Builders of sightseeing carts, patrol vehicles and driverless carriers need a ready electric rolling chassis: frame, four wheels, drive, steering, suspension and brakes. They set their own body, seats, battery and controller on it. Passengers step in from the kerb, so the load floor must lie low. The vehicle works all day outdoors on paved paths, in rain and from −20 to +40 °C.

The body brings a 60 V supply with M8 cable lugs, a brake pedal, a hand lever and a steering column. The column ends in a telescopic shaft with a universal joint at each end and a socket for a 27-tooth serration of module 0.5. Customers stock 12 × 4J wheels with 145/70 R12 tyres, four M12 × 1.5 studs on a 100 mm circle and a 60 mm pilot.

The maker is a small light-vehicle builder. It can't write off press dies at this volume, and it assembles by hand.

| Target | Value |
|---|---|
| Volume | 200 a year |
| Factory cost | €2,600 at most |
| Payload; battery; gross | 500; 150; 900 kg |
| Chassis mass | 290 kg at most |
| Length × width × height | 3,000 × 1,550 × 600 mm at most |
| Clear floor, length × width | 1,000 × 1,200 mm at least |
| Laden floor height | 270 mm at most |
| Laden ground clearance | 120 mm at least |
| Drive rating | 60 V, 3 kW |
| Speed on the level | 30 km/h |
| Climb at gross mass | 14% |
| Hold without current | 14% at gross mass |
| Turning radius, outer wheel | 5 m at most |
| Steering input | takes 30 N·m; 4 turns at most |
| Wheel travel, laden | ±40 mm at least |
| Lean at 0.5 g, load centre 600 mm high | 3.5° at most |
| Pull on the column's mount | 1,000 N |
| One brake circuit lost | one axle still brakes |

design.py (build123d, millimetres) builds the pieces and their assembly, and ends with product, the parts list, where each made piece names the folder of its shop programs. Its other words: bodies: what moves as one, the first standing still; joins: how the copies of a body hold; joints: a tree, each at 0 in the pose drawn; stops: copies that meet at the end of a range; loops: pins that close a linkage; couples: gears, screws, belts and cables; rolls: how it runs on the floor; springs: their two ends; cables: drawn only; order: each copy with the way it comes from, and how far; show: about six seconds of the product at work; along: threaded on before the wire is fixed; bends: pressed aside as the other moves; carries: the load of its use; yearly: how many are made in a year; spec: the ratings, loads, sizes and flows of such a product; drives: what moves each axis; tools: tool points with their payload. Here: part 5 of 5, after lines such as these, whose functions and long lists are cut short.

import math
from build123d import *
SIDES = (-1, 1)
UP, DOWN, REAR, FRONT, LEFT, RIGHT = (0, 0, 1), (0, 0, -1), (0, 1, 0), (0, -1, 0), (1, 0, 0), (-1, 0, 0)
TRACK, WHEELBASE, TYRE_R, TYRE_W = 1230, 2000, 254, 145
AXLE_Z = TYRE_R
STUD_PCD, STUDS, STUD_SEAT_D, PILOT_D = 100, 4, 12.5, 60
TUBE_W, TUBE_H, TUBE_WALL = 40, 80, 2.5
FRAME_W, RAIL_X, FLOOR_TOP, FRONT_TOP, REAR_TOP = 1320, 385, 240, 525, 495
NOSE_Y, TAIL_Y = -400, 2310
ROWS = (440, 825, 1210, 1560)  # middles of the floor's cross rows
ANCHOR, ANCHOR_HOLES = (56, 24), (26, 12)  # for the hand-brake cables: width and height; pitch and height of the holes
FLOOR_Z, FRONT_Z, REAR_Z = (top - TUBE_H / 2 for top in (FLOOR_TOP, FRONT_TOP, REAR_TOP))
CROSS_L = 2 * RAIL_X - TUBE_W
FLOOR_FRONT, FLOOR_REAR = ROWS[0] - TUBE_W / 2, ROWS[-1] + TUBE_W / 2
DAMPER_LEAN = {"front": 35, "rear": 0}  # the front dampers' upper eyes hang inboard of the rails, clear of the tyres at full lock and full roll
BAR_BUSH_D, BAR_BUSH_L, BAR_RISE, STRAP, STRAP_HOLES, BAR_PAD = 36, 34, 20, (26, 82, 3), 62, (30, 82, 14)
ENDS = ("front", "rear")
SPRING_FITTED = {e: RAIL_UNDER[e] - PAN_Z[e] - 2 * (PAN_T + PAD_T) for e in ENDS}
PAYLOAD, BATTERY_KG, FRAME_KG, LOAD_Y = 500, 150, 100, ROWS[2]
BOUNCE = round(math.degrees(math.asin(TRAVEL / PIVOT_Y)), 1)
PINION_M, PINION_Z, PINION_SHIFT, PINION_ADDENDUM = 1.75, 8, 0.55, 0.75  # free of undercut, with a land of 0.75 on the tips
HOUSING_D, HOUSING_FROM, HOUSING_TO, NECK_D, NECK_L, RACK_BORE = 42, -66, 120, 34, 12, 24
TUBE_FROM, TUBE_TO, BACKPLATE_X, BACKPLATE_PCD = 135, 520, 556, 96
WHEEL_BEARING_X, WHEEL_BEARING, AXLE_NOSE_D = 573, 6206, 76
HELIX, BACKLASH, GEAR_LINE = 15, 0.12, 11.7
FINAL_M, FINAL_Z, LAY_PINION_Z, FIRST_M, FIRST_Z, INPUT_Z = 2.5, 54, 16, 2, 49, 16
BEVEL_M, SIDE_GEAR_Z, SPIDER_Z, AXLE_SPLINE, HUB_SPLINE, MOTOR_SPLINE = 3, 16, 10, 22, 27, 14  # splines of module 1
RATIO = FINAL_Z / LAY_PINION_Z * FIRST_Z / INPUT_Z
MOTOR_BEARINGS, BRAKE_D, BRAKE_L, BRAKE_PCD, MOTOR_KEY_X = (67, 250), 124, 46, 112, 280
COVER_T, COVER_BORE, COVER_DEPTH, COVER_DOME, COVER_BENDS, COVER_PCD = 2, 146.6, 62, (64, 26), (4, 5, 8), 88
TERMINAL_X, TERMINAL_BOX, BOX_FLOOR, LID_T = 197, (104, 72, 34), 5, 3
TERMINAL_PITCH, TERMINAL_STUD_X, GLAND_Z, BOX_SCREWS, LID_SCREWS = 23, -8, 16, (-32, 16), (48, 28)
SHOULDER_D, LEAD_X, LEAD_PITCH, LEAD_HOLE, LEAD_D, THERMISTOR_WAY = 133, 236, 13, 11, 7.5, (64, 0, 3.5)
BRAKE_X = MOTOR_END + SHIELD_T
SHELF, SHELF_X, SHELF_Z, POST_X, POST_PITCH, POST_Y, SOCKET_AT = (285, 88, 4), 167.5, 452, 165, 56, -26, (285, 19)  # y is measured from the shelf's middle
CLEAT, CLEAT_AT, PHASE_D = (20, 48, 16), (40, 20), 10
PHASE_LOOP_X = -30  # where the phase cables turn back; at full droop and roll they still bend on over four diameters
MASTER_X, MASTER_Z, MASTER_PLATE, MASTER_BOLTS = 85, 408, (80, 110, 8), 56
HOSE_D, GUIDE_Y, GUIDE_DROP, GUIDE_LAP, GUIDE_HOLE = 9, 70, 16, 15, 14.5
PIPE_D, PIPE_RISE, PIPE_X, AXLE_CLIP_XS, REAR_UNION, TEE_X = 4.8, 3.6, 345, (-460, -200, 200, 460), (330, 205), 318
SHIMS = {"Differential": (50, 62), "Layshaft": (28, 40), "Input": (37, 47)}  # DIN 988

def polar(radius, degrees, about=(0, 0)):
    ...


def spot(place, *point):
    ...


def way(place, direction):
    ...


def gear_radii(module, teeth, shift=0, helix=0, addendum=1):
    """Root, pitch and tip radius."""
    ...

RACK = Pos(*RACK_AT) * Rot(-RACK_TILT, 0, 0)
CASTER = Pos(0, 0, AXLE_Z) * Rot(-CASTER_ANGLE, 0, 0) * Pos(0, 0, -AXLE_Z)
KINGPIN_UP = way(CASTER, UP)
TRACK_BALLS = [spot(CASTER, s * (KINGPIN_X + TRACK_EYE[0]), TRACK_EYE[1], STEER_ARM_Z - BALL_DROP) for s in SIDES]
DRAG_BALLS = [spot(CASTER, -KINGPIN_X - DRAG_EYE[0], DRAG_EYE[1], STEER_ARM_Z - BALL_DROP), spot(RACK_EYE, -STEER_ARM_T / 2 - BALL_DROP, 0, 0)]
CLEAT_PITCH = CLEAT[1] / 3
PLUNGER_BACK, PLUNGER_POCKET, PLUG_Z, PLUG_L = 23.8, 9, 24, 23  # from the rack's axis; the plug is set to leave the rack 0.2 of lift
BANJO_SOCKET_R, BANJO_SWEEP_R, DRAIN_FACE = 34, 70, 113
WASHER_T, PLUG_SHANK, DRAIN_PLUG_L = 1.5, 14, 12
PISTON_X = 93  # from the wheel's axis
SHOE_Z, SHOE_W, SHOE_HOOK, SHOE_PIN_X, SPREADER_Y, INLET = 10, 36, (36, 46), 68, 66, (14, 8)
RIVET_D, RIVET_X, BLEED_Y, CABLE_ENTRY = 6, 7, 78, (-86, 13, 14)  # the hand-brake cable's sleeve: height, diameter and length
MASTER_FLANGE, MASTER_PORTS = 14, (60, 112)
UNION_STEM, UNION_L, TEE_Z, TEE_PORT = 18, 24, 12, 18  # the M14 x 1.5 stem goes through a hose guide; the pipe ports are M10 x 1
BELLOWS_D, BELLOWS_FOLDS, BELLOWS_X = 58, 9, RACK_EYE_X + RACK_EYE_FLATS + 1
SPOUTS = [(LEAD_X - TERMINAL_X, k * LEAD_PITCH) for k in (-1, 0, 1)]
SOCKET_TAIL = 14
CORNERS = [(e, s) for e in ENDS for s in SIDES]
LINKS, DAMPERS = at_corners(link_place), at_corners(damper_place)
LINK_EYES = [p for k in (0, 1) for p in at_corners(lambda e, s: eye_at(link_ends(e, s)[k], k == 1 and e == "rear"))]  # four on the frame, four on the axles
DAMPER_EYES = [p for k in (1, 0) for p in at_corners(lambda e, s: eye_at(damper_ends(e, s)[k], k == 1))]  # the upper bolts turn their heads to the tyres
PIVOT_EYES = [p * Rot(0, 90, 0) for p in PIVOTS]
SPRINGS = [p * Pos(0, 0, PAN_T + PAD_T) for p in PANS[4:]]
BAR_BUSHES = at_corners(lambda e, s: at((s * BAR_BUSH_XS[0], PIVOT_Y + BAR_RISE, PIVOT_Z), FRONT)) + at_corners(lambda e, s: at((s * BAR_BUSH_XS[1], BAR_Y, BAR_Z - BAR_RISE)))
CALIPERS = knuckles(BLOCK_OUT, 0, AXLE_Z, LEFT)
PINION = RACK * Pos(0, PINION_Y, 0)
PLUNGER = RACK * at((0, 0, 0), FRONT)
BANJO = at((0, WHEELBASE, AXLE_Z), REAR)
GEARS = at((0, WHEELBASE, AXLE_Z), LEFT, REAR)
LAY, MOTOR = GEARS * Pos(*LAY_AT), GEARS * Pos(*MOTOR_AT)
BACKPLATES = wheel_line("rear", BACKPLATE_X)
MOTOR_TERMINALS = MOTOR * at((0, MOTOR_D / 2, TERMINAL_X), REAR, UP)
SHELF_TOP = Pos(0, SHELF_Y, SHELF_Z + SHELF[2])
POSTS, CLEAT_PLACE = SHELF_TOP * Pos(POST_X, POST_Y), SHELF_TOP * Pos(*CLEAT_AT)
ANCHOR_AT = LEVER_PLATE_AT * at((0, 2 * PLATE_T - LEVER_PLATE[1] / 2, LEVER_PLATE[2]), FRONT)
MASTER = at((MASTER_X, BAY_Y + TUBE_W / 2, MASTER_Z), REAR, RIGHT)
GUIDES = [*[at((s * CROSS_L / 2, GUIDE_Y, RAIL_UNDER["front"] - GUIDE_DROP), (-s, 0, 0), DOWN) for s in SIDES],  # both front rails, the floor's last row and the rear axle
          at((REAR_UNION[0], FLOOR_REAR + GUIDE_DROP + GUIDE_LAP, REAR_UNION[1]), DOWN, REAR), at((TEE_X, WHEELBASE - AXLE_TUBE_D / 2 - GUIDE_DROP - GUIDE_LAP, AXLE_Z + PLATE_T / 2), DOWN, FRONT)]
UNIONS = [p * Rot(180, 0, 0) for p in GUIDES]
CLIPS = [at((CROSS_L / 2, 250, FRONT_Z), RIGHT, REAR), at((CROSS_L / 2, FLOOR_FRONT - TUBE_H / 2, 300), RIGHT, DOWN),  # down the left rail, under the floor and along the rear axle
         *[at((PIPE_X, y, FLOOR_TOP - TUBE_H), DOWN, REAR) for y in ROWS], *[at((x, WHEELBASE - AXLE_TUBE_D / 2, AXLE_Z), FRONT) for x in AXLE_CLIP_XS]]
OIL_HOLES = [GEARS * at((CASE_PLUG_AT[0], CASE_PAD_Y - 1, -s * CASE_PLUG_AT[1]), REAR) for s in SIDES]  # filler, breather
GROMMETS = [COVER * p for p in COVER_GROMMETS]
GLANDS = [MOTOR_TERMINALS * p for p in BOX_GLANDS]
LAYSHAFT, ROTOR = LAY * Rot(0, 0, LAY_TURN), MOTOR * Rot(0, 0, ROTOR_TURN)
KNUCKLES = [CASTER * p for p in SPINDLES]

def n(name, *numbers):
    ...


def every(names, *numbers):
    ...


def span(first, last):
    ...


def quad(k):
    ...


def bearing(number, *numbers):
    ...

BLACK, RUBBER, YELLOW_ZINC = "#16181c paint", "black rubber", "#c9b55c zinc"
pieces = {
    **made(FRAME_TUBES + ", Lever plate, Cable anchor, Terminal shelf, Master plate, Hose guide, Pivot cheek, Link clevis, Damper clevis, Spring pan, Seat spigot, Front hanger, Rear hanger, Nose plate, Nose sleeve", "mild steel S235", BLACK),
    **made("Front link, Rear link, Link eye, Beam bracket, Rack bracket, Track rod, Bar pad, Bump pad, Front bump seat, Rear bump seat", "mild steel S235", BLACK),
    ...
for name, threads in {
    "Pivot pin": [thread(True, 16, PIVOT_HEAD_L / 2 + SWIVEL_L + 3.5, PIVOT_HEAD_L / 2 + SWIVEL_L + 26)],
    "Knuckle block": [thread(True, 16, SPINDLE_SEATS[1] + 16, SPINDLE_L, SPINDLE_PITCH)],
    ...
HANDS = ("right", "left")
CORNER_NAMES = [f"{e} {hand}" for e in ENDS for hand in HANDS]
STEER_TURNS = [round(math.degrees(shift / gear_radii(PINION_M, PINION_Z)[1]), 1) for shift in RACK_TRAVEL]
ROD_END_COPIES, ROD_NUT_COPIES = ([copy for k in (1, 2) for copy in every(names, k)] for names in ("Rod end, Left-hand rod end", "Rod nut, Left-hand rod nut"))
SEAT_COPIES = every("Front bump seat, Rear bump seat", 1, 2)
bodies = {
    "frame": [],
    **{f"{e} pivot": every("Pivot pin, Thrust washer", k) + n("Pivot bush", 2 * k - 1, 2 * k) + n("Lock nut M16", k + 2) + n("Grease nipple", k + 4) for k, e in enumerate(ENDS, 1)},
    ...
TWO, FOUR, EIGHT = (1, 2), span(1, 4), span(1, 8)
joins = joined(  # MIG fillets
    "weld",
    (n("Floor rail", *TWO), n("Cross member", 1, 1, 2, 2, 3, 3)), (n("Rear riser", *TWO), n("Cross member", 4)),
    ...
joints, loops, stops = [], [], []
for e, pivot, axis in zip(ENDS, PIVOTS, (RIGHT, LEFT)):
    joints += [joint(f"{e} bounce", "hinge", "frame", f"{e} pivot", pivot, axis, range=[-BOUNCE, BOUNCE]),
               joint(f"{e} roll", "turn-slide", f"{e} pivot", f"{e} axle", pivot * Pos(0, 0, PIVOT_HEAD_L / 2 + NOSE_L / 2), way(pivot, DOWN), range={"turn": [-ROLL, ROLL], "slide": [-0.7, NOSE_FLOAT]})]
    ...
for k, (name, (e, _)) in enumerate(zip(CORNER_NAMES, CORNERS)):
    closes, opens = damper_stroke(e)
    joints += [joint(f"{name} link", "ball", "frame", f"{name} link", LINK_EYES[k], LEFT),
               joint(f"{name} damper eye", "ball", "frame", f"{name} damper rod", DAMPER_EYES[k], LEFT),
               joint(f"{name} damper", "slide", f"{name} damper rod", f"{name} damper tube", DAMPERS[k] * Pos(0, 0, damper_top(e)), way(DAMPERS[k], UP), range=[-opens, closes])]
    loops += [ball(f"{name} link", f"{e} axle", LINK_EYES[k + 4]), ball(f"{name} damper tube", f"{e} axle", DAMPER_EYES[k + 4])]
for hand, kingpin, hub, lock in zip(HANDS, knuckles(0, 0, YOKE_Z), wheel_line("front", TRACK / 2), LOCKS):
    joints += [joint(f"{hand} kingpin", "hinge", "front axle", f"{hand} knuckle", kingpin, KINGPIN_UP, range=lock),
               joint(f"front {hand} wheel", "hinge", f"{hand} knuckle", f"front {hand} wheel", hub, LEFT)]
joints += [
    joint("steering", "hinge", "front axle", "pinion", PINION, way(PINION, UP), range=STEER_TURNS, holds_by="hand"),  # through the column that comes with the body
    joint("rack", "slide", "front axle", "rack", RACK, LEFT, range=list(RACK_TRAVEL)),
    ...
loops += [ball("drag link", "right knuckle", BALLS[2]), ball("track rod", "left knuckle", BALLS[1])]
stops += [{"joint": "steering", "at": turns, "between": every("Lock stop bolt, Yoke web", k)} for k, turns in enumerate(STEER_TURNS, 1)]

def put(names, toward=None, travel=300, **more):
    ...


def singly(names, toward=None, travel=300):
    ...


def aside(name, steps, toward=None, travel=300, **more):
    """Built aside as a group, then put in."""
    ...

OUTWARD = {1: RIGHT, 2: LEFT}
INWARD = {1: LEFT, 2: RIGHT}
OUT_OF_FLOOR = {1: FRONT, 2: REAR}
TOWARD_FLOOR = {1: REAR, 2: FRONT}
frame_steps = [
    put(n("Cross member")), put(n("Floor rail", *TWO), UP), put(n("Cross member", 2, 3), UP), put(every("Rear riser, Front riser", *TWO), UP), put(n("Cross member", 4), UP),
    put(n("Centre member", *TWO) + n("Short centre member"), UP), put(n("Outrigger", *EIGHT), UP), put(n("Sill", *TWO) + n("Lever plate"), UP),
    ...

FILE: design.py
def swing_frame(k):
    end, low = ENDS[k - 1].title(), (2 * k + 3, 2 * k + 4)
    return [put(n(f"{end} hanger", *TWO), DOWN), put(n(f"{end} swing arm", *TWO), DOWN), *singly(every("Nose plate, Nose sleeve", k), TOWARD_FLOOR[k]),
            put(n(f"{end} bump seat", *TWO), OUT_OF_FLOOR[k]), put(every("Spring pan, Damper clevis, Bar pad", *low), UP), put(n("Seat spigot", *low), UP)]


def swivel(k):
    low, across_pin = (2 * k + 3, 2 * k + 4), way(PIVOT_EYES[k - 1], UP)
    pin = [put(n("Pivot pin", k)), *singly(every("Pivot bush, Pivot sleeve", 2 * k - 1), -across_pin, 80), *singly(every("Pivot bush, Pivot sleeve", 2 * k), across_pin, 80)]
    return [put(n("Nose bush", 2 * k - 1), TOWARD_FLOOR[k]), put(n("Nose bush", 2 * k), OUT_OF_FLOOR[k], 60), *aside(f"{ENDS[k - 1]} pivot", pin, TOWARD_FLOOR[k]),
            *singly(n("Thrust washer", k) + n("Lock nut M16", k + 2), OUT_OF_FLOOR[k], 60), put(n("Spring pad", *low) + n("Grease nipple", k + 2, k + 4), UP), put(n(f"{ENDS[k - 1].title()} spring", *TWO), UP)]


def front_corner(k):
    out, hand, up, ahead, both = OUTWARD[k], HANDS[k - 1], KINGPIN_UP, way(CASTER, FRONT), (2 * k - 1, 2 * k)
    knuckle = [put(n("Knuckle block", k)), put(n(f"{hand.title()} steering arm"), ahead), put(n("Caliper plate", k), -ahead), put(n("Kingpin bush", 2 * k - 1), -up), put(n("Kingpin bush", 2 * k), up),
               *aside(f"{hand} lock stop", [put(n("Lock stop bolt", k)), put(n("Lock stop nut", k), out, 80)], INWARD[k], 100)]
    hub = [put(n("Front hub", k)), put(n("Wheel stud", *quad(k)), INWARD[k]), put(bearing(30206, k), INWARD[k]), put(n("Hub seal", k), INWARD[k]), put(bearing(30204, k), out)]
    return [put(n("Kingpin shim", k), ahead), *aside(f"{hand} knuckle", knuckle, out), put(every("Thrust bearing lower race, Thrust bearing upper race", k), ahead),
            *singly(every("Kingpin, Grease nipple", k), up), put(n("Kingpin circlip", k), -up), put(n("Kingpin set screw", *both), out), *aside(f"{hand} front hub", hub, out),
            *singly(every("Hub washer, Spindle nut", k), out), put(n("Spindle split pin", k), path=[26 * way(KNUCKLES[k - 1], LEFT), 100 * Vector(out)]), *singly(every("Grease cap, Brake disc", k), out),
            put(n("Caliper", k) + n("Brake pad", *both), -ahead), put(n("Caliper bolt", *both), INWARD[k], 40)]


def rod(name, first, balls):
    steps = [put(n(name)), put(n(f"{name} insert"), (balls[1] - balls[0]).normalized(), 60)]
    for k, toward in ((first, balls[0] - balls[1]), (first + 1, balls[1] - balls[0])):
        steps += aside(f"rod end {k}", [put([ROD_END_COPIES[k - 1], *every("Ball stud, Ball boot", k)]), put([ROD_NUT_COPIES[k - 1]], -toward.normalized(), 60)], toward.normalized(), 100)
    return aside(name.lower(), steps, -KINGPIN_UP) + [put(n("Ball stud nut", first, first + 1), KINGPIN_UP, 40), put(n("Ball split pin", first, first + 1), way(CASTER, FRONT), 30)]


PINION_WAY, PLUG_WAY = way(PINION, UP), way(PLUNGER, UP)
rack_steps = [
    put(n("Rack housing")), put(n("Rack bush"), RIGHT), put(n("Pinion bush"), PINION_WAY), put(n("Rack"), RIGHT, 400),
    *aside("pinion", [put(n("Steering pinion")), put(bearing(6002), PINION_WAY), put(n("Pinion circlip"), PINION_WAY)], PINION_WAY),
    *aside("gland", [put(n("Pinion gland")), put(n("Pinion seal"), -PINION_WAY)], PINION_WAY),
    *singly(every("Plunger, Plunger spring, Plunger plug, Plug nut"), PLUG_WAY), put(n("Rack cap"), LEFT),
    *singly(every("Bellows, Large bellows clip, Small bellows clip"), RIGHT),
]
front_steps = [
    *aside("front weldment", [put(n("Front beam")), *[put(copies_in, OUTWARD[k]) for k in TWO for copies_in in (n("Yoke web", k), n("Yoke cheek", 2 * k - 1, 2 * k))],
                               put(n("Beam bracket", *TWO), (0, -0.5, -0.87)), put(n("Rack bracket", *TWO), way(RACK, (0, -1, 2))), *swing_frame(1)]),
    *front_corner(1), *front_corner(2), *aside("rack", rack_steps, -PINION_WAY), put(n("Rack bolt", *TWO), PINION_WAY),
    *rod("Track rod", 1, TRACK_BALLS), *rod("Drag link", 3, DRAG_BALLS), *swivel(1),
]
differential_steps = [
    put(n("Differential half")), *singly(every("Side gear washer, Side gear"), LEFT),
    *aside("spider", [put(n("Cross pin")), *singly(every("Spider gear, Spider washer"), DOWN), *singly(every("Spider gear, Spider washer", 2), UP)], LEFT),
    *singly(every("Side gear, Side gear washer, Differential half", 2), LEFT), put(n("Final wheel"), RIGHT), put(n("Differential screw", *span(1, 6)), LEFT),
]


def with_bearings(number):
    """Each is pressed on by its inner ring, with the shaft's other end on the anvil."""
    return [put(bearing(number, k), OUTWARD[k]) for k in TWO]


INTO_MESH = way(GEARS, (*polar(1, GEAR_LINE), 0))
gear_set_steps = [
    *aside("differential", differential_steps + with_bearings(6007)),
    *aside("layshaft", [put(n("Layshaft")), put(n("Layshaft key"), way(LAYSHAFT, LEFT)), *singly(every("First wheel, Layshaft spacer"), LEFT), *with_bearings(6203)], INTO_MESH),
    *aside("input shaft", [put(n("Input pinion")), *with_bearings(6005)], INTO_MESH),
]
gearbox_steps = [  # both halves are warmed to 100 degrees, which opens their seats by 0.07 or more, so the outer rings slide in
    put(n("Right gearcase")), put(n("Dowel", *TWO), LEFT), put([f"{name} shim-1" for name in SHIMS], LEFT), *aside("gear set", gear_set_steps, LEFT),
    put(n("Left gearcase"), LEFT), put(n("Joint screw", *TWO), RIGHT), put(n("Sealing washer", *TWO), UP), put(every("Breather, Filler plug"), UP),
]
motor_steps = [  # the bell is warmed like the gearcase to take the front bearing
    put(n("Motor bell")), put(every("Motor seal, Motor O-ring"), RIGHT), *aside("stator", [put(n("Motor housing")), put(n("Motor stator"), RIGHT)], LEFT),
    *aside("rotor", [put(n("Motor shaft")), put(n("Rotor key"), way(ROTOR, LEFT)), put(n("Motor rotor"), LEFT), *with_bearings(6204)], LEFT, 400),
    *aside("shield", [put(n("Motor shield")), put(n("Wave washer"), RIGHT), put(n("Cover O-ring"), LEFT)], LEFT),
    put(n("Tie bolt", *FOUR), LEFT), put(n("Motor key"), way(ROTOR, LEFT)), put(every("Brake friction plate, Brake friction disc, Brake hub, Brake pressure plate, Brake coil body"), LEFT),
    put(n("Brake circlip"), LEFT), put(n("Brake screw", 1, 2, 3) + n("Release screw", *TWO) + n("Sensor magnet") + n("Board spacer", 1, 2, 3), LEFT),
    put(n("Hall board"), LEFT), put(n("Board screw", 1, 2, 3), LEFT),  # the board is turned in its slots until the Hall edges meet the zeros of the back EMF
    put(n("Sensor cover"), LEFT), put(n("Grommet", *TWO), REAR), put(n("Cover screw", 1, 2, 3) + n("Blanking plug", *TWO), LEFT),
    put(n("Terminal box"), UP), put(n("Terminal screw", *TWO), UP), put(n("Cable gland", 1, 2, 3), RIGHT, 40), put(n("Terminal lid"), UP), put(n("Terminal screw", *span(3, 6)), UP),
]


def rear_corner(k):
    out, hand = OUTWARD[k], HANDS[k - 1]
    return [put(n("Axle seal", k), out), put(every("Backing plate, Wheel cylinder, Shoe adjuster, Parking lever", k) + every("Brake shoe, Shoe spring", 2 * k - 1, 2 * k), out), put(n("Backing plate screw", *quad(k)), out),
            *aside(f"{hand} half shaft", [put(n("Half shaft", k)), put(bearing(WHEEL_BEARING, k), out)], out, 700), put(n("Axle circlip", k), out),
            *aside(f"{hand} rear hub", [put(n("Rear hub", k)), put(n("Wheel stud", *quad(k + 2)), INWARD[k])], out), *singly(every("Axle washer, Lock nut M16, Brake drum", k), out)]


def bulkhead(fitting, k):
    return [put([fitting], way(UNIONS[k - 1], UP), 60), put(n("Union nut", k), way(GUIDES[k - 1], UP), 40)]


rear_steps = [
    *aside("rear weldment", [put(n("Banjo")), *[step for k in TWO for step in singly(every("Axle tube, Axle end", k), OUTWARD[k])], put(n("Link clevis", 5, 6), DOWN),
                              put(n("Hose guide", 4) + n("Pipe clip", *span(7, 10)), FRONT), *swing_frame(2)]),
    *bulkhead("Brake tee-1", 4), put(n("Drain plug"), DOWN), *aside("gearbox", gearbox_steps, REAR), put(n("Flange screw", *EIGHT), REAR),
    *aside("motor", motor_steps, path=[38 * Vector(LEFT), 300 * Vector(REAR)]), put(n("Motor mount screw", *FOUR), RIGHT), *rear_corner(1), *rear_corner(2), *swivel(2),
]


def bolted(name, k, eye, first_nut):
    bolt, lock = put(n(name, k), way(eye, UP), 90), n("Lock nut M12", first_nut + k)
    return [put(lock, DOWN, 80), bolt] if name == "Link bolt" and k in (7, 8) else [bolt, put(lock, way(eye, DOWN), 22)]


order = [*aside("frame", frame_steps), put(every("Spring pad, Bump stop", *FOUR), DOWN, 400), *[step for k in (1, 2, 3) for step in bulkhead(f"Brake union-{k}", k)], put(n("Signal socket"), DOWN, 400),
         put(every("Power terminal block, Socket nut, Cable cleat"), UP), put(every("Power block screw, Cleat screw", *TWO), UP), put(n("Lock nut M6", *TWO), DOWN, 400)]
for k, (e, steps) in enumerate(zip(ENDS, (front_steps, rear_steps))):
    order += aside(f"{e} axle", steps, DOWN, 600) + bolted("Link bolt", k + 9, PIVOT_EYES[k], 0)
for k, (name, (e, _)) in enumerate(zip(CORNER_NAMES, CORNERS)):
    side, eyes, line = k % 2 + 1, (k + 1, k + 5), way(LINKS[k], LEFT)
    order += aside(f"{name} link", [put(n(f"{e.title()} link", side)), put(n("Link eye", k + 1), -line), put(n("Link eye", k + 5), line), *[put(every("Link bush, Link bush sleeve", j), way(LINKS[k], UP), 80) for j in eyes]], DOWN)
    damper = [put(every(f"{e.title()} damper tube, {e.title()} damper rod", side)), *[put(every("Damper bush, Damper bush sleeve", j), way(DAMPERS[k], LEFT), 80) for j in eyes]]
    order += aside(f"{name} damper", damper, path=[70 * Vector(TOWARD_FLOOR[k // 2 + 1]), 30 * Vector(DOWN), (80 if DAMPER_LEAN[e] else 70) * Vector(OUTWARD[side]), 400 * Vector(UP)])
    order += [step for j in eyes for step in bolted("Link bolt", j, LINK_EYES[j - 1], 0) + bolted("Damper bolt", j, DAMPER_EYES[j - 1], 10)]
for k in TWO:
    high, low = (2 * k - 1, 2 * k), (2 * k + 3, 2 * k + 4)
    order += aside(f"{ENDS[k - 1]} bar", [put(n("Anti-roll bar", k)), put(every("Bar bush, Bar strap", *high), OUT_OF_FLOOR[k], 60), put(every("Bar bush, Bar strap", *low), UP, 60)], UP, 400)
    order += [put(n("Strap screw", *quad(k)), path=[70 * Vector(OUT_OF_FLOOR[k]), 400 * Vector(UP)]), put(n("Strap screw", *quad(k + 2)), UP, 400)]
order += [put(n("Master cylinder"), REAR, 200), put(n("Master cylinder bolt", *TWO), FRONT, 40)]
for k in FOUR:
    order += [put(every("Rim, Tyre", k), OUTWARD[2 - k % 2]), put(n("Wheel nut", *quad(k)), OUTWARD[2 - k % 2])]

# Battery, fuse, contactor, stop button and controller belong to the body; the cables end at the shelf on the rear beam.
#   Traction, 60 V, 55 A rated and 200 A peak: controller -> power terminal block -> three 25 mm2 cables, held by cleat and glands -> terminal box -> 16 mm2 leads -> stator.
#   Brake, 60 V, 0.6 A: controller's brake output -> signal socket -> two cores of a four-core lead -> brake coil. Without current the springs hold the chassis;
#   to push it, pull the two blanking plugs and tighten the release screws.
#   Sensors, 5 V, 30 mA: controller -> signal socket -> five-core lead -> Hall board; the winding's thermistor takes the other two cores of the brake's lead.
#   The body's cables bring their own boots for the studs of the power terminal block.
#   The body's stop button opens the contactor and the brake supply together.
#   Service brakes: the master cylinder's front chamber feeds both calipers, its rear chamber both wheel cylinders, through steel pipes and three short hoses.
#   Hand brake: a Bowden cable from each drum ends at the anchor on the lever plate; the lever comes with the body, like pedal and column.
SOCKET = spot(SHELF_TOP, *SOCKET_AT, -SHELF[2] - SOCKET_TAIL)
ON_FLOOR = FLOOR_TOP + HOSE_D / 2 + 0.5
FLOOR_CABLES = {-1: [(-434, 1567, (0.1, -1, 0)), (-311, 932, (0.2, -1, 0)), (-255, 680, (0.2, -1, 0)), (-160, 600, LEFT)], 1: [(440, 1567, FRONT), (455, 943, FRONT), (330, 640, (-1, -1, 0)), (110, 580, RIGHT)]}


def cable(d, finish, *points):
    return {"d": d, "finish": finish, "through": [list(p) for p in points]}


def phase_cable(k):
    """It leaves the motor toward the right and turns back to the cleat in a slack loop, which opens as the axle drops."""
    gland, lane, post = GLANDS[1 - k], spot(CLEAT_PLACE, 0, k * CLEAT_PITCH, CLEAT[2] / 2), spot(POSTS, k * POST_PITCH, 4, 29)
    stud, turn = spot(gland, 0, 0, -TERMINAL_BOX[0] / 2 - TERMINAL_STUD_X + 4), lane.Y - post.Y
    low, high = Vector(PHASE_LOOP_X, stud.Y, stud.Z + 16), Vector(PHASE_LOOP_X, lane.Y, lane.Z)
    crown = (low + high + (high - low).length * Vector(RIGHT)) / 2
    return cable(PHASE_D, RUBBER, ("rear axle", stud, RIGHT), ("rear axle", spot(gland, 0, 0, 30), RIGHT), ("rear axle", low, RIGHT), ("frame", crown, (high - low).normalized()),
                 ("frame", high, LEFT), ("frame", lane + Vector(CLEAT[0] / 2, 0, 0), LEFT), ("frame", post + Vector(-turn + 8, turn, -8), LEFT), ("frame", post, FRONT))


def winding_lead(k):
    spout = SPOUTS[k + 1]
    return cable(LEAD_D, "orange plastic", *[("rear axle", spot(MOTOR_TERMINALS, *spout, z), UP) for z in (-17, 0)], ("rear axle", spot(MOTOR_TERMINALS, TERMINAL_STUD_X + 4, k * TERMINAL_PITCH, 23), RIGHT))


def signal_lead(grommet_at, inside, lane):
    """From inside the cover round a slack loop to the socket."""
    start = spot(grommet_at)
    return cable(5, RUBBER, ("rear axle", spot(grommet_at, 0, 0, -inside), REAR), ("rear axle", start, REAR), ("rear axle", (start.X - 35, 2270 + lane, start.Z), RIGHT),
                 ("rear axle", (215, 2265 + lane, 335), UP), ("frame", SOCKET + Vector(0, lane / 2, 0), UP))


def master_port(side, k):
    return "frame", spot(MASTER, -side * 24, 0, MASTER_PLATE[2] + MASTER_PORTS[k]), (side, 0, 0)


def pipe(*points):
    return cable(PIPE_D, "black plastic", *points)


def in_clip(k, sense=1):
    return "frame" if k < 6 else "rear axle", spot(CLIPS[k], 0, 0, PIPE_RISE), sense * way(CLIPS[k], LEFT)


def union_end(k, z):
    return "frame", spot(UNIONS[k], 0, 0, z), way(UNIONS[k], UP)


def front_hose(k):
    """An S to the back of the inboard piston: it bows away from the tyre, and still reaches with droop, roll and lock all at their ends"""
    s, knuckle, falling = SIDES[k], f"{HANDS[k]} knuckle", (0, 0.1, -1)
    return cable(HOSE_D, RUBBER, union_end(k, UNION_L), ("frame", (s * 440, GUIDE_Y, 432), (s, 0, 0)), ("frame", (s * 485, 75, 387), falling), (knuckle, (s * 435, 87, 282), falling),
                 (knuckle, (s * 480, 92, 237), (s, 0, 0)), (knuckle, spot(CALIPERS[k], PISTON_X, 0, 0), (s, 0, 0)))


def axle_pipe(side, *between):
    """From the tee to that side's wheel cylinder."""
    out = (side, 0, 0)
    return pipe(("rear axle", spot(UNIONS[3], 0, 0, TEE_Z) + TEE_PORT * Vector(out), out), *between,
                ("rear axle", (side * 505, WHEELBASE - 25, AXLE_Z + 42), (side, 1, 2)), ("rear axle", (side * (BACKPLATE_X - INLET[1]), WHEELBASE, AXLE_Z + SPREADER_Y), out))


def hand_brake_cable(side, backplate):
    hole = spot(ANCHOR_AT, side * ANCHOR_HOLES[0] / 2, ANCHOR_HOLES[1], 0)
    return cable(HOSE_D, RUBBER, ("rear axle", spot(backplate, 0, CABLE_ENTRY[0], 3), (-side, 0, 0)), ("rear axle", spot(backplate, 0, CABLE_ENTRY[0], -CABLE_ENTRY[2]), (-side, 0, 0)),
                 ("rear axle", (side * 490, WHEELBASE - 70, 178), FRONT), ("frame", (side * 475, 1680, 240), (-0.2 * side, -1, 0.3)),
                 *[("frame", (x, y, ON_FLOOR), heading) for x, y, heading in FLOOR_CABLES[side]], ("frame", (hole.X, 720, hole.Z), REAR), ("frame", hole, REAR))


OVER_BANJO = [("rear axle", (x, WHEELBASE - 38, AXLE_Z + z), (-1, 0, slope)) for x, z, slope in ((150, 4, 0.2), (84, 48, 1), (0, 92, 0), (-84, 48, -1), (-150, 4, -0.2))]
cables = [
    *[phase_cable(k) for k in (-1, 0, 1)], *[winding_lead(k) for k in (-1, 0, 1)],
    signal_lead(GROMMETS[0], COVER_DOME[0] / 2 - 2, 0), signal_lead(GROMMETS[1], (COVER_BORE - BRAKE_D) / 2 + COVER_T, 10),
    cable(3, "white plastic", ("rear axle", spot(MOTOR, 56, 0, LEAD_X - 4), REAR), *[("rear axle", spot(MOTOR, *THERMISTOR_WAY[:2], z), LEFT) for z in (MOTOR_BEARINGS[1], BRAKE_X + 14)], ("rear axle", spot(GROMMETS[1], 0, 0, -4), REAR)),
    *[pipe(master_port(s, 0), union_end(k, -UNION_STEM)) for k, s in enumerate(SIDES)],
    front_hose(0), front_hose(1),
    pipe(master_port(1, 1), ("frame", (260, 170, FRONT_Z), (1, 0.3, 0)), in_clip(0), ("frame", (CROSS_L / 2 - PIPE_RISE, 352, 452), (0, 1, -1)), in_clip(1), ("frame", (CROSS_L / 2 - 6, 382, 190), DOWN),
         ("frame", (PIPE_X + 4, FLOOR_FRONT - 6, FLOOR_TOP - TUBE_H - PIPE_RISE), REAR), *[in_clip(k) for k in (2, 3, 4, 5)], ("frame", (PIPE_X - 6, FLOOR_REAR + 6, FLOOR_TOP - TUBE_H - PIPE_RISE), REAR), union_end(2, -UNION_STEM)),
    cable(HOSE_D, RUBBER, union_end(2, UNION_L), ("frame", (REAR_UNION[0], 1665, 268), REAR), ("rear axle", (TEE_X, 1810, 235), REAR), ("rear axle", spot(UNIONS[3], TEE_PORT, 0, TEE_Z), REAR)),
    axle_pipe(1, in_clip(9)), axle_pipe(-1, in_clip(8, -1), *OVER_BANJO, in_clip(7, -1), in_clip(6, -1)),
    *[hand_brake_cable(s, backplate) for s, backplate in zip(SIDES, BACKPLATES)],
]

# At the wheels 94 N m rated and 357 peak: 30 km/h against 215 N of drag, and a grade of 14% at 900 kg. The motor's brake holds 900 kg on that grade with a third to spare.
MOTOR_TORQUE, MOTOR_PEAK, MOTOR_RPM, GEAR_EFFICIENCY = 9.5, 36, 3250, 0.96
product = {
    "name": "Four-wheel electric rolling chassis",
    "yearly": 200,
    "pieces": pieces,
    "bodies": bodies,
    "joins": joins,
    "joints": joints,
    "loops": loops,
    "stops": stops,
    "couples": [
        {"follows": "rack", "drive": "steering", "ratio": math.radians(gear_radii(PINION_M, PINION_Z)[1]), "between": ["Rack-1", "Steering pinion-1"]},
        {"follows": "layshaft", "drive": "rear wheels", "ratio": -FINAL_Z / LAY_PINION_Z, "between": ["Layshaft-1", "Final wheel-1"]},
        {"follows": "motor", "drive": "layshaft", "ratio": -FIRST_Z / INPUT_Z, "between": ["Input pinion-1", "First wheel-1"]},
        *[{"follows": f"spider {k}", "drive": "rear left wheel", "ratio": -SIDE_GEAR_Z / SPIDER_Z, "between": [f"Spider gear-{k}", "Side gear-2"]} for k in TWO],
        {"follows": "rear right wheel", "drive": "spider 2", "ratio": SPIDER_Z / SIDE_GEAR_Z, "between": ["Side gear-1", "Spider gear-2"]},
    ],
    "drives": [{"joint": "rear wheels", "by": ["Motor stator-1", "Motor rotor-1"], "rated": round(MOTOR_TORQUE * RATIO * GEAR_EFFICIENCY), "peak": round(MOTOR_PEAK * RATIO * GEAR_EFFICIENCY), "speed": round(6 * MOTOR_RPM / RATIO), "brake": True}],
    "tools": [{"on": "Cross member-3", "at": (0, ROWS[2], FLOOR_TOP), "payload_kg": PAYLOAD}],
    "rolls": {"along": FRONT, "wheels": [["front right wheel", "Tyre-1"], ["front left wheel", "Tyre-2"], ["rear wheels", "Tyre-3"], ["rear wheels", "Tyre-4"]], "driven_by": "rear wheels"},
    "springs": [{"copy": f"{e.title()} spring-{k % 2 + 1}", "from": [f"{e} axle", spot(SPRINGS[k])], "to": ["frame", spot(SPRINGS[k], 0, 0, SPRING_FITTED[e])]} for k, (e, _) in enumerate(CORNERS)]
    + [{"copy": f"Anti-roll bar-{k}", "from": [f"{e} axle", spot(BAR_BUSHES[2 * k + 3], 0, 0, BAR_RISE)], "to": ["frame", spot(BAR_BUSHES[2 * k - 1], 0, 0, BAR_RISE)]} for k, e in enumerate(ENDS, 1)]
    + [{"copy": "Plunger spring-1", "from": ["plunger", spot(PLUNGER, 0, 0, PLUNGER_BACK - PLUNGER_POCKET)], "to": ["front axle", spot(PLUNGER, 0, 0, PLUG_Z + 6)]},
       {"copy": "Bellows-1", "from": ["rack", spot(RACK, BELLOWS_X, 0, 0)], "to": ["front axle", spot(RACK, HOUSING_FROM + 12, 0, 0)]}],
    "bends": [[f"Bump stop-{k}", seat] for k, seat in enumerate(SEAT_COPIES, 1)],
    "cables": cables,
    "order": order,
    "show": [
        {"move": {"rear wheels": 200}, "seconds": 1.4},
        {"move": {"steering": STEER_TURNS[1], "rear left wheel": -40}, "seconds": 1},
        {"move": {"steering": STEER_TURNS[0], "rear left wheel": 40}, "seconds": 1.4},
        {"move": {"steering": 0, "rear left wheel": 0, "front bounce": 0.6 * BOUNCE, "front roll.turn": 2.4}, "seconds": 1},
        {"move": {"front bounce": 0, "front roll.turn": 0, "rear bounce": 0.6 * BOUNCE}, "seconds": 0.8},
        {"move": {"rear bounce": 0, "rear wheels": 0}, "seconds": 1.2},
    ],
    "carries": [{"on": n("Floor rail", *TWO) + n("Cross member", *FOUR), "newtons": round(9.81 * PAYLOAD)}],
    "spec": {
        "grams": 250000,
        "size": [TRACK + TYRE_W, TAIL_Y - NOSE_Y, FRONT_TOP], "volts": 60, "watts": 3000,
        "mates": [[hub, f"PCD {STUD_PCD}"] for hub in every("Front hub, Rear hub")],
        "loads": [{"joint": "steering", "newton_metres": 30}],
        "flows": [{"of": "oil", "bar": 0, "in": spot(OIL_HOLES[0], 0, 0, -PLUG_SHANK - 1), "out": spot(BANJO, 0, DRAIN_FACE - DRAIN_PLUG_L - 3, 0), "bore": 8}],
    },
}
